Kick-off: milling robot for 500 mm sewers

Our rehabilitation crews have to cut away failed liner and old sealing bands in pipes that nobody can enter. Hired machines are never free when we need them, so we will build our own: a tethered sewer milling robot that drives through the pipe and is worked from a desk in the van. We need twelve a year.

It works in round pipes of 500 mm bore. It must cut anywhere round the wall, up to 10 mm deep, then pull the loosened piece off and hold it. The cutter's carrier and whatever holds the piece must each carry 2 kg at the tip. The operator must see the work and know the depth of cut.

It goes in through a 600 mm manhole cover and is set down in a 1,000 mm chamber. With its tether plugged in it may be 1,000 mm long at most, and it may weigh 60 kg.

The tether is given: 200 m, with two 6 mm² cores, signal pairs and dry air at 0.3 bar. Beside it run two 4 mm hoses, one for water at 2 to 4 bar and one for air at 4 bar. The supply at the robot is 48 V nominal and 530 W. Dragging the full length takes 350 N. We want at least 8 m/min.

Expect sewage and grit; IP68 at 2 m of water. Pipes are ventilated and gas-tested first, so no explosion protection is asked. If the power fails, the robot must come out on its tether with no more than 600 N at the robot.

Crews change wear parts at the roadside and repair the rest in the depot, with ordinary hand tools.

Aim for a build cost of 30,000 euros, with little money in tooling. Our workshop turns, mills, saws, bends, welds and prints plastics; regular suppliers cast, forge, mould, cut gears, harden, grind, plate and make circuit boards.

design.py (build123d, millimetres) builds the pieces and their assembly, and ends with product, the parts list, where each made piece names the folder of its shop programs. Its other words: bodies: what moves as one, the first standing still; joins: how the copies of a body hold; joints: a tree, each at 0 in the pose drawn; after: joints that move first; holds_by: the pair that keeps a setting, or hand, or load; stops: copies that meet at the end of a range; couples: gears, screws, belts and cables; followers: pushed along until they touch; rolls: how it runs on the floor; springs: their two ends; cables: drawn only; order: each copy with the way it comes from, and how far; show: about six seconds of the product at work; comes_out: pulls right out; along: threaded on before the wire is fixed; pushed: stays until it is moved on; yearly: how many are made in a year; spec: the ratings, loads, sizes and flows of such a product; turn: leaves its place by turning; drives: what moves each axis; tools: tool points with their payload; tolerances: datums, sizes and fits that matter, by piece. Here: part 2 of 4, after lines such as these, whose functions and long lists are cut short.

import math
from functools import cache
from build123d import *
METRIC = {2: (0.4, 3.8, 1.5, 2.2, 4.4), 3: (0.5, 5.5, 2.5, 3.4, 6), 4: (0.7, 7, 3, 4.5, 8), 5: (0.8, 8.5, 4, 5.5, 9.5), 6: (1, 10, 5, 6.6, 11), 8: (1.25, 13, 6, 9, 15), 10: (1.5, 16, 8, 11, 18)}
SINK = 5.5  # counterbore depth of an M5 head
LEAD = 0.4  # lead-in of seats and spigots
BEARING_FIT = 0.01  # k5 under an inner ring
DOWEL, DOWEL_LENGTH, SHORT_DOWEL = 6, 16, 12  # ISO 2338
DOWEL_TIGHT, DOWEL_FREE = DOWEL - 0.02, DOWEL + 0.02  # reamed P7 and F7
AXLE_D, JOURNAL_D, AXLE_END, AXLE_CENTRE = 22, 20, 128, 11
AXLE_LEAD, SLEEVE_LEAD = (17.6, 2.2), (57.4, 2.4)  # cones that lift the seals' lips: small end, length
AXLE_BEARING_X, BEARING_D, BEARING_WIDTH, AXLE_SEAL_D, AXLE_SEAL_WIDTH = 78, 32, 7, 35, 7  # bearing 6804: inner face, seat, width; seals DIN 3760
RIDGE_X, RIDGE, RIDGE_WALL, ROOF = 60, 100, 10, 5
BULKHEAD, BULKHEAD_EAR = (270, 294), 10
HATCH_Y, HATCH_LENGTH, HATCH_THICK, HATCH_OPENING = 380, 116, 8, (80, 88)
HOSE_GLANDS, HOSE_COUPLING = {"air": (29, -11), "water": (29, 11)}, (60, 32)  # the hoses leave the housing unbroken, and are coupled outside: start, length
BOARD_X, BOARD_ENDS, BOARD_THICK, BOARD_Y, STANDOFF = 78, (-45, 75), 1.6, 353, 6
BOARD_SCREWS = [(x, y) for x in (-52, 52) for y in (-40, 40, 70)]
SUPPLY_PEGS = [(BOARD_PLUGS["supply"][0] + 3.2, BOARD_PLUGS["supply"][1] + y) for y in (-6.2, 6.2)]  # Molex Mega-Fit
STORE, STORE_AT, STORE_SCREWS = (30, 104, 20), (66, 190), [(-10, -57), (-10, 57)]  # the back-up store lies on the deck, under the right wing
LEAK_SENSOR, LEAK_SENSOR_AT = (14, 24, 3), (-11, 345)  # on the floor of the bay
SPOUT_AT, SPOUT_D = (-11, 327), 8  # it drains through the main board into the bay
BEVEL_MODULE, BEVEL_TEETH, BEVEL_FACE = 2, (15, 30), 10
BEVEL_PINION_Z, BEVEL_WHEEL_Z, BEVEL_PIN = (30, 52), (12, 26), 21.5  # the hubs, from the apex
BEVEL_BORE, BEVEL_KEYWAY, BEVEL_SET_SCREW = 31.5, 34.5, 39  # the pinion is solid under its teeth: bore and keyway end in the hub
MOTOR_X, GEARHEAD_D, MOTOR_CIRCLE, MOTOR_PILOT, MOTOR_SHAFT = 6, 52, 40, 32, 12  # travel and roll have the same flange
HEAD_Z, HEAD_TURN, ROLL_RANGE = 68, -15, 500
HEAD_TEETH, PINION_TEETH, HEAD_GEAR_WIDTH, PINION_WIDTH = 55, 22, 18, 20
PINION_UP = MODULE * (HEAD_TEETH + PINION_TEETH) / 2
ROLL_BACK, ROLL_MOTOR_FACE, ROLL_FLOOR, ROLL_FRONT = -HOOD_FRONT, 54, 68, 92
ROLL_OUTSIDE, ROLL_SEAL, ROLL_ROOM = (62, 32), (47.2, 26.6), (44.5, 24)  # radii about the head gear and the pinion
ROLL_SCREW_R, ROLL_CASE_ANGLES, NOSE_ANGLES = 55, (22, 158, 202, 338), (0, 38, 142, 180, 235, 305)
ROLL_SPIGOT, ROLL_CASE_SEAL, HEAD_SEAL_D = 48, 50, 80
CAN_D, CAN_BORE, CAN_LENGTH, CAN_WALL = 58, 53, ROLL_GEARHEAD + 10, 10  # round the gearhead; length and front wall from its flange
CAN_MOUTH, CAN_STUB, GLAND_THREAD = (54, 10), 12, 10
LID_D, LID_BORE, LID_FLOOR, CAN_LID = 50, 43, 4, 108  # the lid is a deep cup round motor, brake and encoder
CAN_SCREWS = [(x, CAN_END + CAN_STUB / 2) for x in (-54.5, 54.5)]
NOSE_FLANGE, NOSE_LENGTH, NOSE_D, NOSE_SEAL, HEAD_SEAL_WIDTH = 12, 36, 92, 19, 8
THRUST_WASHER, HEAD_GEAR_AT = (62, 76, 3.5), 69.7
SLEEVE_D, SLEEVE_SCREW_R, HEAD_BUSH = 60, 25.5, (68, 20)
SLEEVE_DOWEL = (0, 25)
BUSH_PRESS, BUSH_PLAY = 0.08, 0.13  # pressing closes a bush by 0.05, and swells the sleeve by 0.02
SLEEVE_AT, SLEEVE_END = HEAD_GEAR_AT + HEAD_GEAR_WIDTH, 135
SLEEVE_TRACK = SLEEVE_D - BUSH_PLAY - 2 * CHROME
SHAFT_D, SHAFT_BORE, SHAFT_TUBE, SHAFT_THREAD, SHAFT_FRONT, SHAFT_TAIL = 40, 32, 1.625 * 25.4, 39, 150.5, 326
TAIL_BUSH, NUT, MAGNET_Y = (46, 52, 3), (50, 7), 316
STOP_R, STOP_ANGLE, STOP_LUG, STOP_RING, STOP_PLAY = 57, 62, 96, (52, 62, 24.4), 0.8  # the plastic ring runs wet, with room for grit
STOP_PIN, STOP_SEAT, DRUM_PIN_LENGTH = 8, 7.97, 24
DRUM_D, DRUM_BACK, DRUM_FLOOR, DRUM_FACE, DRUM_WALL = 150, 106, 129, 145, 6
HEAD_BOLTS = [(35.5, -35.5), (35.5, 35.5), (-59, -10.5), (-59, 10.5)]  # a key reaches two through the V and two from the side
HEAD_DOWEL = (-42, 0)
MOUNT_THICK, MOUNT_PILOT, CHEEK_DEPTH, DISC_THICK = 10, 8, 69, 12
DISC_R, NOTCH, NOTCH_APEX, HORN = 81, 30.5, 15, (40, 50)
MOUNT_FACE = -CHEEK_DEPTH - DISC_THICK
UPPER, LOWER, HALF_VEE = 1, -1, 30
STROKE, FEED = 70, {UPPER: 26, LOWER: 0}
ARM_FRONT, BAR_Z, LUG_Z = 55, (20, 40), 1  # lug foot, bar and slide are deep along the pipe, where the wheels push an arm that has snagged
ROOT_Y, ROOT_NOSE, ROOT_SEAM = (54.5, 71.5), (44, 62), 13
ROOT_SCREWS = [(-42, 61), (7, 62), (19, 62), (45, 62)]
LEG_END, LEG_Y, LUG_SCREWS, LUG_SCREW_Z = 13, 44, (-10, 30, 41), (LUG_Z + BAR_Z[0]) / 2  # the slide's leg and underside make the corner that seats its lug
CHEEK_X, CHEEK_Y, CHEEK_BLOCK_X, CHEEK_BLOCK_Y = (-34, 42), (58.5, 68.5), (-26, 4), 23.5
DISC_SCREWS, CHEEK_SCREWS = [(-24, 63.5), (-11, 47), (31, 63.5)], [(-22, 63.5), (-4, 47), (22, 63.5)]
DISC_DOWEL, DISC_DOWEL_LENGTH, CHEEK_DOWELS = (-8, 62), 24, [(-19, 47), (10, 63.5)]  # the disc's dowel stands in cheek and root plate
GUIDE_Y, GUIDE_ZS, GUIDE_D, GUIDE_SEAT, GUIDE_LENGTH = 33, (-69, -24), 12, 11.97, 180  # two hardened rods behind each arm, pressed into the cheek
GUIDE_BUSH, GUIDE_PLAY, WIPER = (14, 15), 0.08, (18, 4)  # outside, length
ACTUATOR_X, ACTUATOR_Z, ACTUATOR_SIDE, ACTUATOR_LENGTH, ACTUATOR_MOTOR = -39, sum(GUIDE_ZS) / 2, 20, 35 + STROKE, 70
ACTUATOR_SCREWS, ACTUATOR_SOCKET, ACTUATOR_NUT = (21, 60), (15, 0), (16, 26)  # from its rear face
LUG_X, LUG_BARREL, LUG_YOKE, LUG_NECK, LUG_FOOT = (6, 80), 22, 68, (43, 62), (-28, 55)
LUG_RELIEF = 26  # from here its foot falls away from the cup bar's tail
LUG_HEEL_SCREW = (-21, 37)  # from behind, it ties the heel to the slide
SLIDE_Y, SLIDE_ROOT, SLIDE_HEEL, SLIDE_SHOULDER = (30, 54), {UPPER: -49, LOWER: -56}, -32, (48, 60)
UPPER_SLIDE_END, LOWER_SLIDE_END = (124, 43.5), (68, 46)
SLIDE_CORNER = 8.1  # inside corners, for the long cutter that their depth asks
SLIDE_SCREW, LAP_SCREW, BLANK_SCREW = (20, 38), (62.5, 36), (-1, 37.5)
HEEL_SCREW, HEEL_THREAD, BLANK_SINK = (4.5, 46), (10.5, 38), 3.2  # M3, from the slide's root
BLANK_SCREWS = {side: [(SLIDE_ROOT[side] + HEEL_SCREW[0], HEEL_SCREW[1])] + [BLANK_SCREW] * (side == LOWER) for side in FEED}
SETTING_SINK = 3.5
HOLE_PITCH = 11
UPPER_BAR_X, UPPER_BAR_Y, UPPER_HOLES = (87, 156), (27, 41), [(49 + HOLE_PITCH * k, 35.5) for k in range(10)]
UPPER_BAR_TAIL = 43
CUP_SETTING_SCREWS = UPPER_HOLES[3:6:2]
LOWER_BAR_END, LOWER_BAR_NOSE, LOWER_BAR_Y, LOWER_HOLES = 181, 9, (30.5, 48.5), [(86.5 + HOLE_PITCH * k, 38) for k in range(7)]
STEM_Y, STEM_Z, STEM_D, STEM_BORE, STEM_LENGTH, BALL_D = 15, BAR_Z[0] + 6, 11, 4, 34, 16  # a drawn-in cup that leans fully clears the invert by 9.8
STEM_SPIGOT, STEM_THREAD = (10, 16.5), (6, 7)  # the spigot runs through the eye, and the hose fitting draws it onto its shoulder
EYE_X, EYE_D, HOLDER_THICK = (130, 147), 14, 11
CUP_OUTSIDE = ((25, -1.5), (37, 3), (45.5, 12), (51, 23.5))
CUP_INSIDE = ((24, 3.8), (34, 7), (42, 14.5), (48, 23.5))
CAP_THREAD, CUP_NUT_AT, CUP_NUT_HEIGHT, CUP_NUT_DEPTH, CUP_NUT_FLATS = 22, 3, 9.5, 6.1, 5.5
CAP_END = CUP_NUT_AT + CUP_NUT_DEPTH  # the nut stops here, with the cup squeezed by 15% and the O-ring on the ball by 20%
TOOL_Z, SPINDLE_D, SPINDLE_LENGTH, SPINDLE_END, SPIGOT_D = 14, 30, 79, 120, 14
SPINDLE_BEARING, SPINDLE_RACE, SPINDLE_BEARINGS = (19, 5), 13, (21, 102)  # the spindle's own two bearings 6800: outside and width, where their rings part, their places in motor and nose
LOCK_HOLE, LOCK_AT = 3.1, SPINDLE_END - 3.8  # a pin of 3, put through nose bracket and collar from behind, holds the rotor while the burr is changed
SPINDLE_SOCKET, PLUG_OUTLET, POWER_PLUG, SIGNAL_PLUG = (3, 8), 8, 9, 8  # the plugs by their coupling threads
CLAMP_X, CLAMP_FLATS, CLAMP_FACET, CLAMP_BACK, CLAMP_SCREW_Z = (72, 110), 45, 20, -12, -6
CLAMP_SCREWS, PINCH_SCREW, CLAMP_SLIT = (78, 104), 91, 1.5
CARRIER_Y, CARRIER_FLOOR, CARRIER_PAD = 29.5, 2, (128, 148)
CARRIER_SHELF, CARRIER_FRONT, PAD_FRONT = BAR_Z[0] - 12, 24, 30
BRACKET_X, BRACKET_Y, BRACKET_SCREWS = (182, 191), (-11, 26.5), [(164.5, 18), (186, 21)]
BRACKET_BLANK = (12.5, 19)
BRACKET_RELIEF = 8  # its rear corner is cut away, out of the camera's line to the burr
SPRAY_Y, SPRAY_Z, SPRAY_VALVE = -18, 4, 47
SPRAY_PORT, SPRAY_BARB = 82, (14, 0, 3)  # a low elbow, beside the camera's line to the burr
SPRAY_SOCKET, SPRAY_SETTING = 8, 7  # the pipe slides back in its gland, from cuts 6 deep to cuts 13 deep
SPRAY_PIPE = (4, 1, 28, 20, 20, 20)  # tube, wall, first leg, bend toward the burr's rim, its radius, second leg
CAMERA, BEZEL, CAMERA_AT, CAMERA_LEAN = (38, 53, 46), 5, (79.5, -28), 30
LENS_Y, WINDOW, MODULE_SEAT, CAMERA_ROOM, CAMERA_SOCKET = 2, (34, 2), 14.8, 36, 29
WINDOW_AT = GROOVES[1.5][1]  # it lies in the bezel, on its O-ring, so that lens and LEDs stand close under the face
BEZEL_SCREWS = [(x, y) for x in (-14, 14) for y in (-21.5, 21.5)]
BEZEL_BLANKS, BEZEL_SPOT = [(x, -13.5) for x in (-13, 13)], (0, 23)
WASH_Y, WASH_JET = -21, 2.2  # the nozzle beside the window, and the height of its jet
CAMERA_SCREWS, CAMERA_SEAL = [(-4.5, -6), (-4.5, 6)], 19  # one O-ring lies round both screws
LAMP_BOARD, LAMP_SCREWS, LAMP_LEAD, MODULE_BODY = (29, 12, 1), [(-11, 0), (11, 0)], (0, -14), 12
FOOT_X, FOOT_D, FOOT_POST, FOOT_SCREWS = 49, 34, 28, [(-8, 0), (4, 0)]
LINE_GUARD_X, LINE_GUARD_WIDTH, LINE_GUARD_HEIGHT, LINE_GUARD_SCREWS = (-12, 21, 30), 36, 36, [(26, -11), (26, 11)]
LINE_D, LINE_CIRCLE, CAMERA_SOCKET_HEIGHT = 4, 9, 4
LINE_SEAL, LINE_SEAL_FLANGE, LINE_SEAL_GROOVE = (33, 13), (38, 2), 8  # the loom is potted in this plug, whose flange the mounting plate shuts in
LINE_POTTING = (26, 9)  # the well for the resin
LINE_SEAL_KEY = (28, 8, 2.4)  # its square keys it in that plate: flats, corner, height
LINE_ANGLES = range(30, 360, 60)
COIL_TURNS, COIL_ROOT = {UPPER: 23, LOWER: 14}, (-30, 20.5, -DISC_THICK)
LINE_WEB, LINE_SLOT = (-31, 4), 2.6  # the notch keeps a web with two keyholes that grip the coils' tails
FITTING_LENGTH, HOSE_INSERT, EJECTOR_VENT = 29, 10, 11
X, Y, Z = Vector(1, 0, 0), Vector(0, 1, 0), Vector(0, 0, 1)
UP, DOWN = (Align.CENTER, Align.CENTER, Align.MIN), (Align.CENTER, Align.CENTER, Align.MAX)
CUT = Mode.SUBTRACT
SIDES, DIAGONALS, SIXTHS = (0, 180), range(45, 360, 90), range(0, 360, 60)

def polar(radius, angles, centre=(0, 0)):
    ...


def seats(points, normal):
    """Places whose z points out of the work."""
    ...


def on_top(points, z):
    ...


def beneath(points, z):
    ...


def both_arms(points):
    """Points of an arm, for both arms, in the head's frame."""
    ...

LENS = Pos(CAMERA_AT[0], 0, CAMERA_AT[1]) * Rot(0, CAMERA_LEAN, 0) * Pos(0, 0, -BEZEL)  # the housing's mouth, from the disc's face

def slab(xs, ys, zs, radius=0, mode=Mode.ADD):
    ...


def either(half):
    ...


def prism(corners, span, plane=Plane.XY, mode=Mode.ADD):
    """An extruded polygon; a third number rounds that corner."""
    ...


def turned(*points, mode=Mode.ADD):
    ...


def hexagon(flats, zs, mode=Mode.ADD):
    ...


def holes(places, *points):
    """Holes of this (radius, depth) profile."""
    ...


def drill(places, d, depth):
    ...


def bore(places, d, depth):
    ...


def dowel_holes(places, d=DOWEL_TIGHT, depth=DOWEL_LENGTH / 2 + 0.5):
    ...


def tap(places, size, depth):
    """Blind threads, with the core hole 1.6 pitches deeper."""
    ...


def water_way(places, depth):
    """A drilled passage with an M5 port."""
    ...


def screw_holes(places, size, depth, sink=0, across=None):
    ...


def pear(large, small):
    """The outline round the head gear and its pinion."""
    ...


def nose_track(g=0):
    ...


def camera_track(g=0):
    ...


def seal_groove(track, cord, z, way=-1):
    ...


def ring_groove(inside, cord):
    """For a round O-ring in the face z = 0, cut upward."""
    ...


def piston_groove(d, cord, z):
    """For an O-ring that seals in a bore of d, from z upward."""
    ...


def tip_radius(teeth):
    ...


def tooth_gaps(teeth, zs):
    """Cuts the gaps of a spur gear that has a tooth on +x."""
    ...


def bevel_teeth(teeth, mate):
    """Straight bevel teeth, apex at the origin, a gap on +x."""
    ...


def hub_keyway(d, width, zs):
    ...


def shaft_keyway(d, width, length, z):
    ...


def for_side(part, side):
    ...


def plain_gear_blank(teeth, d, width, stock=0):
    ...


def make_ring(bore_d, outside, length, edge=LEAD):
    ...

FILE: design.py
# Head roll


def make_roll_case():
    thick, floor, pinion, spigot = ROLL_FRONT - ROLL_BACK, ROLL_FLOOR - ROLL_BACK, [(0, PINION_UP)], ROLL_SPIGOT / 2 - 0.02
    with BuildPart() as case:
        extrude(pear(*ROLL_OUTSIDE), thick, dir=Z)
        turned((0, 0), (0, -4), (spigot - LEAD, -4), (spigot, LEAD - 4), (spigot, 0))
        drill(on_top([(0, 0)], thick), 2 * ROLL_ROOM[0], thick - floor)
        drill(on_top(pinion, thick), 2 * ROLL_ROOM[1], thick - floor)
        drill(on_top([(0, 0)], floor), THRUST_WASHER[1], 2)
        drill(on_top([(0, 0)], floor), 43, thick)
        bore(beneath(pinion, 0), CAN_D, ROLL_MOTOR_FACE + CAN_WALL + 0.3 - ROLL_BACK)  # the motor can plugs in here
        drill(beneath(pinion, 0), 20, floor)
        drill(on_top(polar(MOTOR_CIRCLE / 2, SIDES, pinion[0]), floor), DOWEL + 0.1, floor)  # its two pins take the motor's torque
        screw_holes(on_top(polar(ROLL_SCREW_R, ROLL_CASE_ANGLES), thick), 6, thick, 7)
        tap(on_top(polar(ROLL_SCREW_R, NOSE_ANGLES), thick), 5, 11)
        seal_groove(nose_track, 1.5, thick)
        ring_groove(ROLL_CASE_SEAL, 1.5)
    return case.part


def make_nose():
    spigot = ROLL_ROOM[0] - 0.025
    with BuildPart() as nose:
        extrude(pear(*ROLL_OUTSIDE), NOSE_FLANGE, dir=Z)
        turned((0, -3), (spigot - LEAD, -3), (spigot, LEAD - 3), (spigot, 0), (NOSE_D / 2, 0), (NOSE_D / 2, NOSE_LENGTH - LEAD), (NOSE_D / 2 - LEAD, NOSE_LENGTH), (0, NOSE_LENGTH))
        slab(either(NOSE_D / 2), (PINION_UP - 18, NOSE_D), (-3, 0), mode=CUT)  # clears the pinion's bearing
        mouth = on_top([(0, 0)], NOSE_LENGTH)
        bore(mouth, HEAD_SEAL_D, NOSE_LENGTH - NOSE_SEAL)  # two seals DIN 3760 60 x 80 x 8
        drill(mouth, HEAD_BUSH[0], NOSE_LENGTH - NOSE_SEAL + HEAD_BUSH[1])
        drill(mouth, SLEEVE_D + 3, NOSE_LENGTH + 3)
        bore(beneath([(0, PINION_UP)], 0), BEARING_D, 7.2)
        drill(beneath([(0, PINION_UP)], 0), 28, 8.5)
        screw_holes(on_top(polar(ROLL_SCREW_R, NOSE_ANGLES), NOSE_FLANGE), 5, NOSE_FLANGE, SINK)
        dowel_holes(on_top(polar(STOP_R, [STOP_ANGLE]), NOSE_FLANGE), STOP_SEAT)
    return nose.part


def motor_can_blank():
    r, inside, pilot, mouth, step = CAN_D / 2 - 0.04, CAN_BORE / 2, MOTOR_PILOT / 2, CAN_MOUTH[0] / 2, CAN_LENGTH - CAN_MOUTH[1]
    with BuildPart() as blank:
        turned((pilot + LEAD, -CAN_WALL), (r - 0.5, -CAN_WALL), (r, 1 - CAN_WALL), (r, CAN_LENGTH - LEAD), (r - LEAD, CAN_LENGTH), (mouth + 0.5, CAN_LENGTH), (mouth, CAN_LENGTH - 1.4),
               (mouth, step), (inside, step), (inside, 0), (pilot, 0), (pilot, LEAD - CAN_WALL))
        piston_groove(CAN_D, 1.5, -3)
    return blank.part


def make_motor_can():
    with BuildPart() as can:
        add(motor_can_blank())
        with BuildSketch(Plane.XY.offset(-CAN_WALL)):  # the screw heads lie in two slots across the pilot
            for angle in DIAGONALS[:2]:
                SlotCenterToCenter(MOTOR_CIRCLE, METRIC[5][4], rotation=angle)
        extrude(amount=SINK, mode=CUT)
        screw_holes(beneath(polar(MOTOR_CIRCLE / 2, DIAGONALS), -CAN_WALL), 5, CAN_WALL)
        bore(beneath(polar(MOTOR_CIRCLE / 2, SIDES), -CAN_WALL), DOWEL_TIGHT, CAN_WALL)
    return can.part


def make_can_lid():
    rim, r, spigot, inside = CAN_D / 2 - 0.04, LID_D / 2, CAN_MOUTH[0] / 2 - 0.04, LID_BORE / 2
    start, floor, end = 1 - CAN_MOUTH[1], CAN_LID - LID_FLOOR, CAN_LID + CAN_STUB
    with BuildPart() as lid:
        turned((inside + 1, start), (spigot - 0.5, start), (spigot, start + 1), (spigot, 0), (rim, 0), (rim, 3), (r, 7), (r, CAN_LID - 2), (r - 2, CAN_LID), (14.9, CAN_LID), (14.9, end - 0.5), (14.4, end),
               (6, end), (6, end - GLAND_THREAD), (5.25, end - GLAND_THREAD), (5.25, floor), (inside, floor), (inside, start + 1))  # M12 x 1.5 for the gland
        piston_groove(CAN_MOUTH[0], 1.5, -6)
    return lid.part


def make_can_bracket():
    up = HEAD_Z + PINION_UP - RIDGE
    with BuildPart() as bracket:
        prism([(-RIDGE_X, 0), (RIDGE_X, 0), (RIDGE_X, 12), (40, 12, 7), (14, up + 22, 12), (-14, up + 22, 12), (-40, 12, 7), (-RIDGE_X, 12)], (0, CAN_STUB))
        bore(on_top([(0, up)], CAN_STUB), 30, CAN_STUB)
        screw_holes(seats([(x, 12, CAN_STUB / 2) for x, _ in CAN_SCREWS], Y), 5, 12)
    return bracket.part


def roll_pinion_blank(stock=0):
    tip, shoulder, seat = tip_radius(PINION_TEETH), ROLL_FRONT - ROLL_FLOOR - 0.5, (JOURNAL_D + BEARING_FIT) / 2 + stock
    with BuildPart() as blank:
        turned((6 - stock, LEAD + stock), (6 + LEAD, 0), (tip, 0), (tip, PINION_WIDTH), (11.5, PINION_WIDTH), (11.5, shoulder), (seat, shoulder), (seat, shoulder + BEARING_WIDTH - LEAD - stock), (10 - LEAD, shoulder + BEARING_WIDTH), (6 - stock, shoulder + BEARING_WIDTH))
    return blank.part


def make_roll_pinion():
    with BuildPart() as pinion:
        add(roll_pinion_blank())
        tooth_gaps(PINION_TEETH, (0, PINION_WIDTH))
        hub_keyway(MOTOR_SHAFT, 4, (0, 2 * PINION_WIDTH))
    return pinion.part


def make_head_gear():
    with BuildPart() as gear:
        add(plain_gear_blank(HEAD_TEETH, SHAFT_D, HEAD_GEAR_WIDTH))
        tooth_gaps(HEAD_TEETH, (0, HEAD_GEAR_WIDTH))
        screw_holes(beneath(polar(SLEEVE_SCREW_R, SIXTHS), 0), 5, HEAD_GEAR_WIDTH, SINK, 9)
        bore(beneath([SLEEVE_DOWEL], 0), DOWEL_FREE, HEAD_GEAR_WIDTH)
    return gear.part


def sleeve_blank(stock=0):
    r, inside, long, (small, lead) = SLEEVE_TRACK / 2 + stock, SHAFT_D / 2, SLEEVE_END - SLEEVE_AT, SLEEVE_LEAD
    with BuildPart() as blank:
        turned((inside + 0.8, 0), (SLEEVE_TRACK / 2 - 0.8, 0), (r, 0.8 + stock), (r, long - lead - 2 * stock), (small / 2, long), (inside + 0.8, long), (inside, long - 0.8), (inside, 0.8))
    return blank.part


def make_sleeve():
    long = SLEEVE_END - SLEEVE_AT
    with BuildPart() as sleeve:
        add(sleeve_blank())
        tap(on_top(polar(SLEEVE_SCREW_R, SIXTHS), long) + beneath(polar(SLEEVE_SCREW_R, SIXTHS), 0), 5, 11)
        dowel_holes(on_top([SLEEVE_DOWEL], long) + beneath([SLEEVE_DOWEL], 0), depth=SHORT_DOWEL / 2 + 0.5)
    return sleeve.part


def make_hollow_shaft():
    free, tight, stock, thread = SHAFT_D / 2 - 0.03, SHAFT_D / 2 + 0.025, SHAFT_TUBE / 2, SHAFT_THREAD / 2
    journal, relief, tail = (SHAFT_D - BUSH_PLAY) / 2, -BULKHEAD[1], -MAGNET_Y + 4
    seat, seat_end = LINE_SEAL[0] / 2, SHAFT_FRONT - LINE_SEAL[1] - 0.5
    with BuildPart() as shaft:
        turned((SHAFT_BORE / 2 + 1, -SHAFT_TAIL), (17.5, -SHAFT_TAIL), (17.97, 0.5 - SHAFT_TAIL), (17.97, tail), (thread, tail + 1.5), (thread, relief - 3), (thread - 1.2, relief - 3), (thread - 1.2, relief),
               (journal - LEAD, relief), (journal, relief + LEAD), (journal, 3 - BULKHEAD[0]), (stock, 3 - BULKHEAD[0]), (stock, HEAD_GEAR_AT), (free, HEAD_GEAR_AT), (free, SLEEVE_AT), (tight, SLEEVE_AT + 1), (tight, SLEEVE_END - 2),
               (free, SLEEVE_END - 1), (free, SHAFT_FRONT - 0.5), (free - 0.5, SHAFT_FRONT), (seat + 0.6, SHAFT_FRONT), (seat, SHAFT_FRONT - 1.6), (seat, seat_end), (SHAFT_BORE / 2, seat_end - 1), (SHAFT_BORE / 2, 1 - SHAFT_TAIL))
    return shaft.part


def line_seal_blank():
    (seat, long), (flange, thick) = LINE_SEAL, LINE_SEAL_FLANGE
    r, top, well = seat / 2 - 0.04, thick + LINE_SEAL_KEY[2], LINE_POTTING[1] - long
    with BuildPart() as blank:
        turned((0, well), (LINE_POTTING[0] / 2, well), (LINE_POTTING[0] / 2, -long), (r - 0.5, -long), (r, 1 - long), (r, 0), (flange / 2, 0), (flange / 2, thick - LEAD), (flange / 2 - LEAD, thick), (r + 0.5, thick), (r + 0.5, top), (0, top))
        piston_groove(seat, 1.5, -LINE_SEAL_GROOVE)
    return blank.part


def make_line_seal():
    thick, (flats, corner, high) = LINE_SEAL_FLANGE[1], LINE_SEAL_KEY
    with BuildPart() as seal:
        add(line_seal_blank())
        split(bisect_by=Plane.XY.offset(thick), keep=Keep.BOTTOM)
        slab(either(flats / 2 - 0.05), either(flats / 2 - 0.05), (thick, thick + high), corner)
        bore(on_top(polar(LINE_CIRCLE, LINE_ANGLES), thick + high), LINE_D + 0.3, LINE_SEAL[1] + thick + high)
    return seal.part


def make_head_bush():
    return make_ring(SLEEVE_D, HEAD_BUSH[0] + BUSH_PRESS, HEAD_BUSH[1], 0.6)


def make_thrust_washer():
    return make_ring(THRUST_WASHER[0], THRUST_WASHER[1] - 0.2, THRUST_WASHER[2], 0.3)


def make_tail_bush():
    (outside, flange, thick), r, long = TAIL_BUSH, SHAFT_D / 2, BULKHEAD[1] - BULKHEAD[0]
    with BuildPart() as bush:
        turned((r + LEAD, -thick), (flange / 2, -thick), (flange / 2, 0), ((outside + BUSH_PRESS) / 2, 0), ((outside + BUSH_PRESS) / 2, long - 1.5), (outside / 2 - LEAD, long), (r + 0.8, long), (r, long - 0.8), (r, LEAD - thick))
    return bush.part


def rear_nut_blank():
    return make_ring(SHAFT_THREAD, *NUT, 0.3)  # M39 x 1.5


def make_rear_nut():
    with BuildPart() as nut:
        add(rear_nut_blank())
        slab(either(23), either(NUT[0]), (0, NUT[1]), mode=Mode.INTERSECT)  # spanner flats 46
    return nut.part


def make_stop_ring():
    ring, lug, long = STOP_RING
    with BuildPart() as stop:
        with BuildSketch() as outline:
            Circle(lug)
            Polygon((0, 0), *polar(2 * lug, (90 - STOP_LUG / 2, 90, 90 + STOP_LUG / 2)), align=None, mode=Mode.INTERSECT)
            Circle(ring)
            fillet([outline.vertices().sort_by_distance((*p, 0))[0] for p in polar(ring, (90 - STOP_LUG / 2, 90 + STOP_LUG / 2))], 4.2)
        extrude(amount=long)
        bore(on_top([(0, 0)], long), NOSE_D + STOP_PLAY, long)
    return stop.part


def head_drum_blank():
    r, floor, register, face = DRUM_D / 2, DRUM_FLOOR - DRUM_BACK, SLEEVE_END - DRUM_BACK, DRUM_FACE - DRUM_BACK
    with BuildPart() as blank:
        turned((r - DRUM_WALL, 0), (r - 1, 0), (r, 1), (r, face - 1), (r - 1, face), (SHAFT_D / 2 + 0.1, face), (SHAFT_D / 2 + 0.1, register), (SLEEVE_D / 2, register), (SLEEVE_D / 2, floor + LEAD), (SLEEVE_D / 2 + LEAD, floor), (r - DRUM_WALL, floor))
    return blank.part


def make_head_drum():
    face, thick = DRUM_FACE - DRUM_BACK, DRUM_FACE - DRUM_FLOOR
    with BuildPart() as drum:
        add(head_drum_blank())
        screw_holes(on_top(polar(SLEEVE_SCREW_R, SIXTHS), face), 5, thick, SINK, 9)
        drill(on_top(HEAD_BOLTS, face), 8, thick)
        dowel_holes(on_top([HEAD_DOWEL], face))
        bore(on_top([SLEEVE_DOWEL], face), DOWEL_FREE, thick)
        bore(on_top(polar(STOP_R, [STOP_ANGLE - HEAD_TURN]), face), STOP_SEAT, thick)
    return drum.part


# Head


def make_mounting_plate():
    with BuildPart() as plate:
        Cylinder(DRUM_D / 2, MOUNT_THICK, align=UP)
        bore(beneath([(0, 0)], 0), SHAFT_D, MOUNT_PILOT)
        slab(either(LINE_SEAL_KEY[0] / 2), either(LINE_SEAL_KEY[0] / 2), (0, MOUNT_THICK), LINE_SEAL_KEY[1], CUT)  # passes the loom's plugs and coils
        bore(beneath([HEAD_DOWEL, *both_arms(CHEEK_DOWELS)], 0), DOWEL_FREE, MOUNT_THICK)
        screw_holes(beneath(HEAD_BOLTS, 0), 8, MOUNT_THICK)
        screw_holes(beneath(both_arms(CHEEK_SCREWS) + LINE_GUARD_SCREWS + [(FOOT_X + x, y) for x, y in FOOT_SCREWS], 0), 5, MOUNT_THICK, SINK)
    return plate.part


def make_disc():
    edge = [(HORN[0], NOTCH), HORN, (2 * DISC_R, HORN[1])]
    a, b, c, d, e, f = both_arms(edge)
    flanks, apex = [d, (*e, 5), f, c, (*b, 5), a], -NOTCH / math.sin(math.radians(HALF_VEE))
    web = (LINE_WEB[0] - apex) * math.tan(math.radians(HALF_VEE))
    with BuildPart() as disc:
        Cylinder(DISC_R, DISC_THICK, align=DOWN)
        prism([(apex, 0, NOTCH_APEX), *flanks], (LINE_WEB[1] - DISC_THICK, 0), mode=CUT)
        prism([(LINE_WEB[0], web, 5), (LINE_WEB[0], -web, 5), *flanks], (-DISC_THICK, 0), mode=CUT)
        drill(on_top(both_arms([COIL_ROOT[:2]]), 0), LINE_D - 0.2, DISC_THICK)
        for x, y in both_arms([COIL_ROOT[:2]]):
            slab((x, LINE_WEB[0] + 1), [y + v for v in either(LINE_SLOT / 2)], (-DISC_THICK, LINE_WEB[1] - DISC_THICK), mode=CUT)
        bore(on_top(both_arms([DISC_DOWEL]), 0), DOWEL_TIGHT, DISC_THICK)
        screw_holes(on_top(both_arms(DISC_SCREWS), 0), 5, DISC_THICK, SINK)
        drill(on_top(both_arms(ROOT_SCREWS), 0), 5, DISC_THICK)
    return disc.part


def make_cheek(side):
    """The rods' seats and the actuator's bed lie in this one piece, so that they run in line."""
    (near, far), bed = CHEEK_BLOCK_X, ACTUATOR_SIDE / 2 + 0.1
    with BuildPart() as cheek:
        slab(CHEEK_X, CHEEK_Y, (MOUNT_FACE, -DISC_THICK))
        for zs in ((MOUNT_FACE, ACTUATOR_Z - bed), (ACTUATOR_Z + bed, -DISC_THICK)):
            slab(CHEEK_BLOCK_X, (CHEEK_BLOCK_Y, CHEEK_Y[0]), zs)
        bore(seats([(far, GUIDE_Y, z) for z in GUIDE_ZS], X), GUIDE_SEAT, far - near)
        screw_holes(seats([(ACTUATOR_X + x, CHEEK_Y[1], ACTUATOR_Z) for x in ACTUATOR_SCREWS], Y), 4, CHEEK_Y[1] - CHEEK_Y[0])
        tap(on_top(DISC_SCREWS, -DISC_THICK) + beneath(CHEEK_SCREWS, MOUNT_FACE), 5, 13)
        dowel_holes(on_top([DISC_DOWEL], -DISC_THICK), DOWEL_FREE)
        dowel_holes(beneath(CHEEK_DOWELS, MOUNT_FACE))
        for_side(cheek.part, side)
    return cheek.part


def make_root_plate(side):
    with BuildPart() as root:
        with BuildSketch():
            Circle(DISC_R)
            Polygon((-DISC_R, ROOT_Y[0]), (0, ROOT_Y[0]), (0, ROOT_Y[1]), (-DISC_R, ROOT_Y[1]), align=None, mode=Mode.INTERSECT)
            Polygon((0, ROOT_Y[0]), (ROOT_NOSE[1], ROOT_Y[0]), (ROOT_NOSE[1], ROOT_Y[0] + 1), (ROOT_NOSE[0], ROOT_Y[1]), (0, ROOT_Y[1]), align=None)
        extrude(amount=ARM_FRONT)
        slab((ROOT_SEAM - 0.7, ROOT_SEAM + 0.7), ROOT_Y, (ARM_FRONT - 0.5, ARM_FRONT), mode=CUT)
        screw_holes(on_top(ROOT_SCREWS, ARM_FRONT), 5, ARM_FRONT, SINK)
        dowel_holes(beneath([DISC_DOWEL], 0), DOWEL_FREE)
        for_side(root.part, side)
    return root.part


def slide_body(side, tip):
    """What both slides share: the flange, whose outline ends in tip, and the leg and underside that the lug lies against."""
    root, (inner, outer) = SLIDE_ROOT[side], SLIDE_Y
    heel = [(root, inner + 10), (root + 6, inner + 3)] if side == UPPER else [(root, inner + 3)]
    heel += [(SLIDE_HEEL - 3, inner + 3, SLIDE_CORNER), (SLIDE_HEEL, inner)]
    prism([*heel, *tip, (SLIDE_SHOULDER[0], outer), (root, outer)], (BAR_Z[0], ARM_FRONT))
    slab((root, SLIDE_SHOULDER[0]), (LEG_Y, outer), (LUG_Z, BAR_Z[0]))
    screw_holes(seats([(x, outer, LUG_SCREW_Z) for x in LUG_SCREWS], Y), 5, outer - LEG_Y, SINK, 9)
    screw_holes(on_top([SLIDE_SCREW], ARM_FRONT), 5, ARM_FRONT, SINK)
    tap(beneath([LUG_HEEL_SCREW], BAR_Z[0]), 5, 13)
    tap(on_top([(root + HEEL_THREAD[0], HEEL_THREAD[1])], ARM_FRONT), 3, 6)
    drill(on_top(BLANK_SCREWS[side], ARM_FRONT), METRIC[3][4], BLANK_SINK)
    tap(on_top(BLANK_SCREWS[side], ARM_FRONT - BLANK_SINK), 3, 6)


def make_cup_slide():
    (end, outer), inner, start, room = UPPER_SLIDE_END, SLIDE_Y[0], UPPER_BAR_X[0], UPPER_BAR_TAIL - HOLE_PITCH - 4.5
    with BuildPart() as slide:
        slide_body(UPPER, [(start - 3, inner, SLIDE_CORNER), (start, UPPER_BAR_Y[0]), (end, UPPER_BAR_Y[0]), (end, outer), (SLIDE_SHOULDER[1], outer, SLIDE_CORNER)])
        prism([(room, 0), (end, 0), (end, UPPER_BAR_Y[1]), (room, UPPER_BAR_Y[1], SLIDE_CORNER)], BAR_Z, mode=CUT)  # the bar lies against the lip that is left
        screw_holes(on_top(CUP_SETTING_SCREWS, ARM_FRONT), 5, ARM_FRONT, SETTING_SINK, 9)
    return slide.part


def make_tool_slide():
    (end, outer), inner, shoulder = LOWER_SLIDE_END, SLIDE_Y[0], SLIDE_SHOULDER[0]
    with BuildPart() as slide:
        slide_body(LOWER, [(end, inner), (end, outer), (SLIDE_SHOULDER[1], outer, SLIDE_CORNER)])
        prism([(LEG_END, 0), (end, 0), (end, SLIDE_Y[1]), (shoulder, SLIDE_Y[1]), (shoulder, LEG_Y), (LEG_END, LEG_Y, SLIDE_CORNER)], BAR_Z, mode=CUT)  # the bar lies against the leg
        tap(beneath([LAP_SCREW], BAR_Z[1]), 5, 11.3)
        for_side(slide.part, LOWER)
    return slide.part


def barrel_mouths(side=UPPER):
    return [seat for x, out in zip(LUG_X, (-X, X)) for seat in seats([(x, side * GUIDE_Y, z) for z in GUIDE_ZS], out)]


def make_lug(side):
    """A fork of two barrels that ride on the guide rods; its neck reaches round the disc's edge to the slide."""
    (near, far), (heel, toe), (throat, chin), (low, high), half = LUG_X, LUG_FOOT, LUG_NECK, GUIDE_ZS, LUG_BARREL / 2
    fork = [(near, high + half), (near, high - half), (LUG_YOKE, high - half, 4.2), (LUG_YOKE, low + half, 4.2), (near, low + half), (near, low - half), (far, low - half), (far, high + half)]
    neck = [(chin, high + half, 4.2), (chin, 6), (toe, 13, 4.2), (toe, BAR_Z[0] - 1), (LUG_RELIEF, BAR_Z[0]), (heel, BAR_Z[0]), (heel, LUG_Z), (throat, LUG_Z, 4.2), (throat, high + half, 4.2)]
    with BuildPart() as lug:
        prism(fork + neck, (-LEG_Y, LUG_BARREL - LEG_Y), Plane.XZ)
        slab((heel, far), (0, SLIDE_Y[0]), (high + half, BAR_Z[0]), mode=CUT)
        drill(barrel_mouths()[:2], GUIDE_BUSH[0], far - near)
        bore(barrel_mouths(), *WIPER)
        screw_holes(seats([(far, GUIDE_Y, ACTUATOR_Z)], X), 6, far - LUG_YOKE)
        drill(seats([(x, LEG_Y, LUG_SCREW_Z) for x in LUG_SCREWS], Y), 5, LEG_Y - SLIDE_Y[0])
        drill(on_top([SLIDE_SCREW], BAR_Z[0]), 5, BAR_Z[0] - LUG_Z)
        screw_holes(beneath([LUG_HEEL_SCREW], LUG_Z), 5, BAR_Z[0] - LUG_Z, SINK, 9)
        for_side(lug.part, side)
    return lug.part


def make_cup_bar():
    (start, end), (inner, outer) = UPPER_BAR_X, UPPER_BAR_Y
    with BuildPart() as bar:
        prism([(UPPER_BAR_TAIL, SLIDE_Y[0], 1), (start - 3, SLIDE_Y[0], 5), (start, inner), (end, inner, 1), (end, outer, 1), (UPPER_BAR_TAIL, outer, 4)], BAR_Z)
        drill(on_top(UPPER_HOLES, BAR_Z[1]), 5, BAR_Z[1])
    return bar.part


def make_tool_bar():
    (inner, outer), end, lap = LOWER_BAR_Y, LOWER_BAR_END, LOWER_SLIDE_END[0]
    with BuildPart() as bar:
        prism([(LEG_END + 1, inner), (end, inner), (end - 1, inner + 10), (end - LOWER_BAR_NOSE, outer), (lap + 2, outer), (lap - 4, LOWER_SLIDE_END[1], 7), (SLIDE_SHOULDER[0] + 6, LOWER_SLIDE_END[1]),
               (SLIDE_SHOULDER[0] + 2, LEG_Y, 7), (LEG_END + 1, LEG_Y, SLIDE_CORNER)], BAR_Z)
        with BuildSketch(Plane.XY.offset(BAR_Z[1])):  # the screw heads lie in a groove
            with Locations(LOWER_HOLES[3]):
                SlotCenterToCenter(7 * HOLE_PITCH, 10)
        extrude(amount=-3, mode=CUT)
        screw_holes(on_top([*LOWER_HOLES, SLIDE_SCREW, LAP_SCREW], BAR_Z[1]), 5, BAR_Z[1])
        for_side(bar.part, LOWER)
    return bar.part

def make_stem_holder():
    floor = BAR_Z[0] - HOLDER_THICK
    with BuildPart() as holder:
        prism([(EYE_X[0], STEM_Y - EYE_D / 2), (EYE_X[1], STEM_Y - EYE_D / 2), (UPPER_BAR_X[1], STEM_Y + 2), (UPPER_BAR_X[1], UPPER_BAR_Y[1]), (EYE_X[0], UPPER_BAR_Y[1])], (floor, BAR_Z[0]))
        slab(EYE_X, [STEM_Y + v for v in either(EYE_D / 2)], (floor, STEM_Z))
        with BuildSketch(Plane.YZ.offset(EYE_X[0])):
            with Locations((STEM_Y, STEM_Z)):
                Circle(EYE_D / 2)
        extrude(amount=EYE_X[1] - EYE_X[0])
        bore(seats([(EYE_X[0], STEM_Y, STEM_Z)], -X), STEM_SPIGOT[0], EYE_X[1] - EYE_X[0])
        screw_holes(beneath(UPPER_HOLES[-2:], floor), 5, HOLDER_THICK)
    return holder.part


def make_stem():
    r, ball, inside, spigot, root = STEM_D / 2, BALL_D / 2, STEM_BORE / 2, STEM_SPIGOT[0] / 2 - 0.015, -STEM_SPIGOT[1]
    crown = STEM_LENGTH + math.sqrt(ball**2 - (inside + 1) ** 2)
    with BuildPart() as stem:
        turned((inside, root), (spigot - LEAD, root), (spigot, root + LEAD), (spigot, 0), (r, 0), (r, STEM_LENGTH - math.sqrt(ball**2 - r**2)), ((ball, STEM_LENGTH), (inside + 1, crown)), (inside, crown))
        tap(beneath([(0, 0)], root), *STEM_THREAD)
    return stem.part


def make_cup_cap():
    socket, thread, (rim, back) = BALL_D / 2 + 0.03, CAP_THREAD / 2, CUP_OUTSIDE[0]
    with BuildPart() as cap:
        turned(polar(socket, [-33])[0], (7.4, -7.5), (11, -7.5), ((18, -5.9), (rim, back - 1.2)), (rim, back), (thread - 0.7, back), (thread - 0.7, back + 2), (thread, back + 2), (thread, CAP_END - 0.7), (thread - 0.7, CAP_END), (socket + LEAD, CAP_END), (socket, CAP_END - LEAD), (socket, 0), tuple(polar(socket, (-18, -33))))
    return cap.part


def cup_nut_blank():
    thread, top, floor, hole = CAP_THREAD / 2, CUP_NUT_HEIGHT, CUP_NUT_DEPTH, (STEM_BORE + 1) / 2
    with BuildPart() as blank:
        turned((thread, 0), (16.5, 0), (17, 0.5), (17, top - 1), (16, top), (hole, top), (hole, floor), (thread + 0.3, floor), (thread + 0.3, floor - 2), (thread, floor - 2))  # M22 x 1
    return blank.part


def make_cup_nut():
    with BuildPart() as nut:
        add(cup_nut_blank())
        for xs in ((-20, -15), (15, 20)):  # spanner flats 30
            slab(xs, either(20), (CUP_NUT_HEIGHT - CUP_NUT_FLATS, CUP_NUT_HEIGHT), mode=CUT)
    return nut.part


def make_cup():
    outside, inside = CUP_OUTSIDE, CUP_INSIDE
    with BuildPart() as cup:
        turned((CAP_THREAD / 2, outside[0][1]), outside[0], outside[1], outside[2:], inside[3], (inside[2], inside[1]), inside[0], (CAP_THREAD / 2, inside[0][1]))
    return cup.part


def make_tool_carrier():
    web, end = CLAMP_FLATS / 2, BRACKET_SCREWS[0][0] - 6
    with BuildPart() as carrier:
        prism([(CLAMP_X[0], web), (CLAMP_X[1] + 4, web, 5), (CLAMP_X[1] + 12, 17), (end - 6, 17, 5), (end, 13), (BRACKET_X[1], 13), (BRACKET_X[1], BRACKET_Y[1]), (end, CARRIER_Y), (CLAMP_X[0], CARRIER_Y)], (CLAMP_BACK, CARRIER_FRONT))
        slab((end, BRACKET_X[1]), (0, CARRIER_Y), (CARRIER_FLOOR, CARRIER_FRONT), mode=CUT)
        slab(CARRIER_PAD, (17, 26), (CARRIER_FRONT, PAD_FRONT), 2)
        prism([(CLAMP_X[0], CARRIER_Y), (CLAMP_X[0], web), (CARRIER_PAD[0] + 4, web), (CARRIER_PAD[0] + 4, CARRIER_Y), (CARRIER_PAD[0] - 2, CARRIER_Y, 5), (CARRIER_PAD[0] - 2, 45),
               (CLAMP_X[0] + 8, 45), (CLAMP_X[0] + 8, CARRIER_Y, 5)], (CARRIER_SHELF, BAR_Z[0]))  # behind the bar
        drill(on_top(LOWER_HOLES[:4], BAR_Z[0]), 5, BAR_Z[0] - CARRIER_SHELF)
        screw_holes(seats([(x, CARRIER_Y, CLAMP_SCREW_Z) for x in CLAMP_SCREWS], Y), 5, CARRIER_Y)
        drill(beneath(BRACKET_SCREWS[:1], CLAMP_BACK), 5, CARRIER_FLOOR - CLAMP_BACK)
        screw_holes(beneath(BRACKET_SCREWS[1:], CLAMP_BACK), 5, CARRIER_FLOOR - CLAMP_BACK)
        for_side(carrier.part, LOWER)
    return carrier.part


def make_tool_clamp():
    half, facet, front = CLAMP_FLATS / 2, CLAMP_FACET / 2, TOOL_Z + CLAMP_FLATS / 2
    with BuildPart() as clamp:
        prism([(-half, CLAMP_BACK), (half, CLAMP_BACK), (half, TOOL_Z + facet), (facet, front), (-facet, front), (-half, TOOL_Z + facet)], CLAMP_X, Plane.YZ)
        bore(seats([(CLAMP_X[0], 0, TOOL_Z)], -X), SPINDLE_D, CLAMP_X[1] - CLAMP_X[0])
        for y in either(3.5):
            slab(CLAMP_X, (y - 1.5, y + 1.5), (front - 1, front), mode=CUT)
        slab(CLAMP_X, either(CLAMP_SLIT / 2), (CLAMP_BACK, TOOL_Z), mode=CUT)
        screw_holes(seats([(PINCH_SCREW, -half, CLAMP_SCREW_Z)], -Y), 5, half, 9, 9)
        tap(seats([(PINCH_SCREW, 0, CLAMP_SCREW_Z)], -Y), 5, 13)
        tap(seats([(x, half, CLAMP_SCREW_Z) for x in CLAMP_SCREWS], Y), 5, 11)
        water_way(seats([(CLAMP_X[1], SPRAY_Y, SPRAY_Z)], X), CLAMP_X[1] - SPRAY_PORT + 2.5)  # from the elbow to the spray valve
        water_way(beneath([(SPRAY_PORT, SPRAY_Y)], CLAMP_BACK), SPRAY_Z - CLAMP_BACK + 3)
        for_side(clamp.part, LOWER)
    return clamp.part


def make_nose_bracket():
    (near, far), (inner, outer), (x, y) = BRACKET_X, BRACKET_Y, BRACKET_SCREWS[0]
    with BuildPart() as bracket:
        prism([(x - 5, y - 5, 4.5), (x + 4, y - 5, 3), (x + 8, y, 3.5), (near, y, 3.3), (near, inner), (far, inner), (far, y - 3, 3.3), (far + 2, y), (far + 2, outer), (x - 5, outer)], (CARRIER_FLOOR, CARRIER_FRONT))
        bore(seats([(far, 0, TOOL_Z)], X), SPIGOT_D + 0.2, far - near)
        prism([(inner, CARRIER_FLOOR), (inner + BRACKET_RELIEF, CARRIER_FLOOR), (inner, CARRIER_FLOOR + BRACKET_RELIEF)], BRACKET_X, Plane.YZ, CUT)
        tap(seats([(far, *BRACKET_BLANK)], X), 2, 5)
        screw_holes(on_top(BRACKET_SCREWS[:1], CARRIER_FRONT), 5, CARRIER_FRONT)
        drill(beneath([(CLAMP_X[0] + LOCK_AT, 0)], CARRIER_FLOOR), LOCK_HOLE, TOOL_Z - CARRIER_FLOOR)
        tap(beneath(BRACKET_SCREWS[1:], CARRIER_FLOOR), 5, 12.5)
        for_side(bracket.part, LOWER)
    return bracket.part


def make_spray_pipe():
    d, wall, first, angle, radius, second = SPRAY_PIPE
    with BuildPart() as pipe:
        with BuildLine(Plane.XZ):
            leg = Line((0, 0), (0, first))
            bend = CenterArc((-radius, first), radius, 0, angle)
            PolarLine(polar(radius, [angle], (-radius, first))[0], second, 90 + angle)
        with BuildSketch():
            Circle(d / 2)
            Circle(d / 2 - wall, mode=CUT)
        sweep()
    return pipe.part


def make_line_guard():
    (tip, inner, outer), high = LINE_GUARD_X, LINE_GUARD_HEIGHT
    with BuildPart() as guard:
        prism([(inner, 0), (outer + 1, 0), (outer + 1, high - 8), (inner, high), (tip, high), (tip, high - 7), (inner, high - 7, 5)], either(LINE_GUARD_WIDTH / 2), Plane.XZ)
        tap(beneath(LINE_GUARD_SCREWS, 0), 5, 13)
    return guard.part


def camera_foot_blank():
    with BuildPart() as blank:
        Cylinder(FOOT_D / 2, 4, align=UP)
        Cylinder(FOOT_POST / 2, FOOT_POST, align=UP)
        tap(beneath(FOOT_SCREWS, 0), 5, 8.8)
    return blank.part


def make_camera_foot():
    back = Pos(-FOOT_X, 0, -MOUNT_FACE) * LENS * Pos(0, 0, BEZEL - CAMERA[2])
    with BuildPart() as foot:
        add(camera_foot_blank())
        split(bisect_by=Plane(back), keep=Keep.BOTTOM)
        tap([back * seat for seat in on_top(CAMERA_SCREWS, 0)], 4, 8.2)
    return foot.part


def make_camera_housing():
    wide, high, deep = CAMERA
    mouth = on_top([(0, LENS_Y)], 0)
    with BuildPart() as housing:
        slab(either(wide / 2), either(high / 2), (BEZEL - deep, 0), 3)
        drill(mouth, 30, MODULE_SEAT)
        drill(mouth, 27, CAMERA_ROOM)
        screw_holes(beneath(CAMERA_SCREWS, BEZEL - deep), 4, deep / 2)
        seal_groove(camera_track, 1.5, BEZEL - deep, 1)
        tap(on_top(BEZEL_SCREWS, 0), 3, 7.2)
        drill(seats([(0, high / 2, -CAMERA_SOCKET)], Y), 12, high / 2)  # M12 x 1.5
        water_way(on_top([(0, WASH_Y)], 0), CAMERA_SOCKET + 2.5)  # from the tee to the window's wash nozzle
        water_way(seats([(0, -high / 2, -CAMERA_SOCKET)], -Y), high / 2 + WASH_Y + 3)
    return housing.part


def make_camera_bezel():
    with BuildPart() as bezel:
        slab(either(CAMERA[0] / 2), either(CAMERA[1] / 2), (0, BEZEL), 3)
        holes(on_top([(0, LENS_Y)], BEZEL), (WINDOW[0] / 2, 0), (WINDOW[0] / 2 - 1.2, 1.2), (WINDOW[0] / 2 - 1.2, BEZEL))
        drill(beneath([(0, LENS_Y)], 0), WINDOW[0] + 0.3, WINDOW_AT + WINDOW[1])
        screw_holes(on_top([(0, WASH_Y)], BEZEL), 5, BEZEL)
        drill(on_top([*BEZEL_BLANKS, BEZEL_SPOT], BEZEL), 2, BEZEL)
        screw_holes(on_top(BEZEL_SCREWS, BEZEL), 3, BEZEL, 3.2)
    return bezel.part


def make_main_board():
    with BuildPart() as board:
        slab(either(BOARD_X), BOARD_ENDS, (0, BOARD_THICK))
        drill(beneath(BOARD_SCREWS, 0), 3.2, BOARD_THICK)
        drill(beneath(SUPPLY_PEGS, 0), 3, BOARD_THICK)
        drill(beneath([(SPOUT_AT[0], SPOUT_AT[1] - BOARD_Y)], 0), SPOUT_D + 2, BOARD_THICK)
    return board.part


def make_lamp_board():
    with BuildPart() as board:
        Cylinder(LAMP_BOARD[0] / 2, LAMP_BOARD[2], align=UP)
        drill(beneath([(0, 0)], 0), LAMP_BOARD[1], LAMP_BOARD[2])
        screw_holes(beneath(LAMP_SCREWS, 0), 2, LAMP_BOARD[2])
        drill(beneath([LAMP_LEAD], 0), 3, LAMP_BOARD[2])
    return board.part


# Bought parts


@cache
def make_screw(size, length):
    pitch, head, key = METRIC[size][:3]
    with BuildPart() as screw:
        turned((0, -length), (size / 2 - 0.6 * pitch, -length), (size / 2, 0.6 * pitch - length), (size / 2, 0), (head / 2, 0), (head / 2, 0.9 * size), (head / 2 - 0.08 * size, size), (0, size))
        hexagon(key, (0.45 * size, size), CUT)
    return screw.part


@cache
def make_set_screw(size, length):
    with BuildPart() as screw:
        turned((0, -length), (size / 2 - 0.6, -length), (size / 2, 0.6 - length), (size / 2, 0), (0, 0))
        hexagon(size / 2, (-0.4 * length, 0), CUT)
    return screw.part


@cache
def make_dowel(d=DOWEL, length=DOWEL_LENGTH):
    with BuildPart() as pin:
        Cylinder(d / 2, length, align=UP)
        chamfer(pin.edges().filter_by(GeomType.CIRCLE), d / 10)
    return pin.part


@cache
def make_standoff(size, length):
    pitch, flats, stud_length = *METRIC[size][:2], 2 * size
    with BuildPart() as standoff:
        Cylinder(0.59 * flats, length, align=UP)
        chamfer(standoff.edges().filter_by(GeomType.CIRCLE), 0.08 * flats)
        with BuildSketch():
            RegularPolygon(flats / 2, 6, major_radius=False, rotation=30)
        extrude(amount=length, mode=Mode.INTERSECT)
        drill(on_top([(0, 0)], length), size, min(length - 1.5, 10))
        Cylinder(size / 2 - 0.65 * pitch, 1.5 * pitch, align=DOWN)
        with Locations((0, 0, -1.5 * pitch)):
            Cylinder(size / 2, stud_length - 1.5 * pitch, align=DOWN)
        chamfer(standoff.edges().group_by(Axis.Z)[0], 0.6 * pitch)
    return standoff.part


def make_insert():
    with BuildPart() as insert:
        Cylinder(2, 6, align=DOWN)
        Hole(1.5)
    return insert.part


def make_key(width, length):
    with BuildPart() as key:
        with BuildSketch():
            SlotOverall(length, width)
        extrude(amount=width)
    return key.part


def make_o_ring(inside, cord):
    with BuildPart() as ring:
        Torus((inside + cord) / 2, cord / 2)
    return ring.part


def make_cover_seal(track, cord):
    path = track().wire()
    with BuildPart() as seal:
        with BuildSketch(Plane(path @ 0, z_dir=path % 0)):
            Circle(cord / 2)
        sweep(path=path)
    return seal.part


def make_shaft_seal(d, outside, wide):
    """DIN 3760 type AS: the dust lip at z = 0, the sprung lip toward +z."""
    r, room = d / 2, (outside - d) / 2
    case = [(0.93, 0), (1, 0.1), (1, 0.9), (0.93, 1), (0.72, 1), (0.72, 0.28)]
    lips = [(0.3, 0.28), (0.4, 0.6), (0.36, 0.9), (0.23, 0.95), (0, 0.72), (0.2, 0.28), (0.2, 0.2), (0, 0.1), (0, 0.04), (0.22, 0)]
    with BuildPart() as seal:
        turned(*[(r + a * room, b * wide) for a, b in case], *[(r + a * wide, b * wide) for a, b in lips])
    return seal.part


def make_flanged_outer_ring():
    with BuildPart() as ring:
        turned((9.7, -1.5), (15.25, -1.5), (15.25, 0), (14, 0), (14, 5.2), (13.7, 5.5), (9.7, 5.5))
    return ring.part


def make_bevel_pinion():
    heel, end = BEVEL_PINION_Z
    with BuildPart() as pinion:
        bevel_teeth(*BEVEL_TEETH)
        turned((0, heel), (12, heel), (12, end), (0, end))
        bore(on_top([(0, 0)], end), MOTOR_SHAFT, end - BEVEL_BORE)
        hub_keyway(MOTOR_SHAFT, 4, (BEVEL_KEYWAY, end))
        drill(seats([(-12, 0, BEVEL_SET_SCREW)], -X), 5, 12)
    return pinion.part


def make_bevel_wheel():
    web, end = BEVEL_WHEEL_Z
    with BuildPart() as wheel:
        bevel_teeth(*BEVEL_TEETH[::-1])
        turned((0, web), (13, web), (13, end - 0.5), (9.4, end - 0.5), (9.4, end), (0, end))
        drill(beneath([(0, 0)], 0), 15, end)
        with Locations(Pos(0, 0, BEVEL_PIN) * Rot(90, 0, 0)):
            Hole(2.5)
    return wheel.part


def make_gearmotor(gearhead, length):
    """Gearhead, brushed motor, brake and encoder, one behind the other; the flange is z = 0."""
    d, pilot = GEARHEAD_D, MOTOR_PILOT
    with BuildPart() as motor:
        turned((0, -length), (16, -length), (16, 12 - length), (20, 12 - length), (20, 32 - length), (19, 32 - length), (19, 34 - length), (20, 34 - length), (20, -gearhead), (d / 2, -gearhead), (d / 2, 0), (pilot / 2 - 0.02, 0), (pilot / 2 - 0.02, 1.7), (pilot / 2 - 0.3, 2), (0, 2))
        drill(on_top([(0, 0)], 2), 12.1, 18)
        drill(on_top(polar(MOTOR_CIRCLE / 2, DIAGONALS), 0), 5, 10)
    return motor.part


def key_middle(shoulder, key):
    return shoulder + 1 + key / 2


def make_gearmotor_shaft(length, shoulder, key):
    with BuildPart() as shaft:
        turned((0, -15.9), (6, -15.9), (6, 2.3), (7.5, 2.3), (7.5, shoulder), (6, shoulder), (6, length - 0.5), (5.5, length), (0, length))
        shaft_keyway(MOTOR_SHAFT, 4, key, key_middle(shoulder, key))
    return shaft.part


def make_feed_actuator():
    """The screw's tube along z, with the gearmotor beside it; the rear face is z = 0."""
    half, foot, (start, end) = ACTUATOR_SIDE / 2, CHEEK_Y[0] - GUIDE_Y, ACTUATOR_NUT
    with BuildPart() as body:
        slab(either(half), either(half), (0, ACTUATOR_LENGTH), 4)
        slab((-half, foot), either(half), (0, ACTUATOR_MOTOR), 4)
        turned((0, start), (7.5, start), (7.5, end + STROKE), (5.05, end + STROKE), (5.05, ACTUATOR_LENGTH), (0, ACTUATOR_LENGTH), mode=CUT)
        drill(seats([(foot, 0, z) for z in ACTUATOR_SCREWS], X), 4, 7.5)
        with Locations(ACTUATOR_SOCKET):
            Cylinder(SIGNAL_PLUG / 2, 5, align=DOWN)
    return body.part


def make_actuator_rod():
    (start, end), tip = ACTUATOR_NUT, LUG_YOKE - ACTUATOR_X
    with BuildPart() as rod:
        turned((0, start), (7.45, start), (7.45, end), (5, end), (5, tip), (0, tip))
        drill(on_top([(0, 0)], tip), 6, 12)
    return rod.part


def make_line_potting():
    d, deep = LINE_POTTING
    with BuildPart() as resin:
        Cylinder(d / 2, deep, align=UP)
        drill(beneath(polar(LINE_CIRCLE, LINE_ANGLES), 0), LINE_D, deep)
    return resin.part


def make_wiper():
    """The scraping lip is at z = 0."""
    r, (outside, wide) = GUIDE_D / 2, WIPER
    with BuildPart() as wiper:
        turned((r, 0), (r + 0.5, 0), (r + 1.5, -1.5), (r + 2, 0), (outside / 2, 0), (outside / 2, -wide), (r + 1, -wide), (r, -0.6))
    return wiper.part


def make_barbed_fitting(barbs):
    """An elbow or a tee."""
    reach, _, height = SPRAY_BARB
    tips = [Rot(0, 0, turn) * seats([SPRAY_BARB], X)[0] for turn in SIDES[:barbs]]
    with BuildPart() as fitting:
        turned((0, -4), (2.5, -4), (2.5, 0), (4, 0), (4, 5.5), (0, 5.5))
        hexagon(7, (5.5, 7.5))
        with Locations(*tips):
            Cylinder(1.6, reach, align=DOWN)
            Cone(2, 1.3, 4, align=DOWN)
        drill(beneath([(0, 0)], -4), 2.5, 5.5 + height)
        drill(tips, 2, reach)
    return fitting.part


def make_wash_nozzle():
    """Its jet leaves toward +y, and dips onto the window."""
    reach = BEZEL + 4.5
    with BuildPart() as nozzle:
        add(make_fitting(5, reach, 7, 3.5, [(3, 4)], 0))
        drill(beneath([(0, 0)], -reach), 2.5, reach + 3.4)
        drill(seats([(0, 4, WASH_JET)], (0, 5, -1)), 1.2, 4)
    return nozzle.part


def make_fitting(thread, reach, flats, collar, body, bore_d):
    """A screw-in fitting: thread down from z = 0, a hexagon, then the (radius, z) outline of its body."""
    with BuildPart() as fitting:
        turned((0, -reach), (thread / 2 - 0.5, -reach), (thread / 2, 0.5 - reach), (thread / 2, 0), (body[0][0], 0), *body, (0, body[-1][1]))
        hexagon(flats, (0, collar))
        if bore_d:
            Hole(bore_d / 2)
    return fitting.part


def make_gland():
    return make_fitting(12, 6, 14, 4.6, [(5.8, 5.6), (6.9, 5.6), (6.9, 14), (6, 17), (4.4, 19)], 6.5)


def make_hose_gland():
    return make_fitting(8, 8, 11, 3.5, [(4.4, 4.5), (5.4, 4.5), (5.4, 12), (3.5, 15)], LINE_D)


def make_hose_coupling():
    long = HOSE_COUPLING[1]
    with BuildPart() as coupling:
        turned((LINE_D / 2, 0), (3.5, 0), (3.5, 2), (4.5, 2), (4.5, long - 2), (3.5, long - 2), (3.5, long), (LINE_D / 2, long))
    return coupling.part


def make_store():
    wide, long, high = STORE
    with BuildPart() as store:
        slab(either(wide / 2), either(long / 2), (0, high), 3)
        slab(either(wide / 2), either(long / 2 + 10), (0, 3), 3)
        screw_holes(on_top(STORE_SCREWS, 3), 3, 3)
    return store.part


def make_leak_sensor():
    wide, long, high = LEAK_SENSOR
    with BuildPart() as sensor:
        slab(either(wide / 2), (5 - long, 5), (0, high), 3)
        screw_holes(on_top([(0, 0)], high), 3, high)
    return sensor.part


def make_cup_fitting():
    """An in-line ejector: air from the hose leaves by the side vent, and draws the cup's air with it."""
    with BuildPart() as fitting:
        add(make_fitting(STEM_THREAD[0], 6, 12, 3, [(3.6, 8), (4.6, 9), (4.6, 22), (3.6, 23), (3.6, 24), (4.4, 24), (4.4, FITTING_LENGTH)], 0.5))
        drill(on_top([(0, 0)], FITTING_LENGTH), LINE_D, HOSE_INSERT + 1)
        drill(on_top([(0, 0)], EJECTOR_VENT + 3), 3.2, FITTING_LENGTH)
        drill(seats([(0, -5, EJECTOR_VENT)], -Y), 3, 5)
    return fitting.part


def make_spray_valve():
    with BuildPart() as valve:
        add(make_fitting(5, 5, 7, 4, [(3, 22), (3.4, 24), (3.4, 36), (3, 36), (3, SPRAY_VALVE)], SPRAY_PIPE[0] - 2 * SPRAY_PIPE[1]))
        drill(on_top([(0, 0)], SPRAY_VALVE), SPRAY_PIPE[0] - 0.04, SPRAY_SOCKET + SPRAY_SETTING)  # the gland grips the pipe
    return valve.part


def make_screw_in_valve():
    return make_fitting(10, 12, 13, 5, [(4, 8), (5.5, 8), (5.5, 19), (4.5, 20)], 0)


def make_motor_socket():
    return make_fitting(16, 10, 19, 4, [(6, 13)], 0)


def make_motor_plug():
    up = HEAD_Z + PINION_UP - RIDGE - HATCH_THICK
    with BuildPart() as plug:
        turned((0, 13), (6, 13), (6, 4), (7.5, 4), (7.5, up + 12), (6.5, up + 13), (0, up + 13))
        with Locations(Pos(0, 0, up + 5) * Rot(90, 0, 0)):
            Cone(6.5, 4.5, 32, align=UP)
    return plug.part


def make_tether_socket():
    return make_fitting(32, 14, 36, 6, [(15, 24)], 0)


def make_tether_plug():
    with BuildPart() as plug:
        turned((0, 24), (15, 24), (15, 6), (18, 6), (19, 7), (19, 29), (18, 30), (16, 30), (16, 62), (12, 68), (9, 100), (0, 100))
    return plug.part


def make_eye_bolt(size):
    shank, collar, eye, wire = {8: (13, 20, 36, 8), 10: (17, 25, 45, 10)}[size]  # DIN 580
    with BuildPart() as bolt:
        turned((0, -shank), (size / 2 - 0.9, -shank), (size / 2, 0.9 - shank), (size / 2, 0), (collar / 2, 0), (collar / 2, 0.36 * wire), (0.28 * wire, 0.8 * wire), (0, 0.8 * wire))
        with Locations(Location((0, 0, eye / 2), (90, 0, 0))):
            Torus((eye - wire) / 2 - 0.1, wire / 2)
    return bolt.part


def make_camera_socket():
    return make_fitting(12, 6, 14, CAMERA_SOCKET_HEIGHT, [(SIGNAL_PLUG / 2, CAMERA_SOCKET_HEIGHT + 5)], 0)


def spindle_bearing_seat(z):
    """Its shoulders touch the outer ring only."""
    outside, wide = SPINDLE_BEARING
    with Locations((0, 0, z + wide / 2)):
        Cylinder(outside / 2, wide, mode=CUT)
        Cylinder(outside / 2 - 1, wide + 1, mode=CUT)
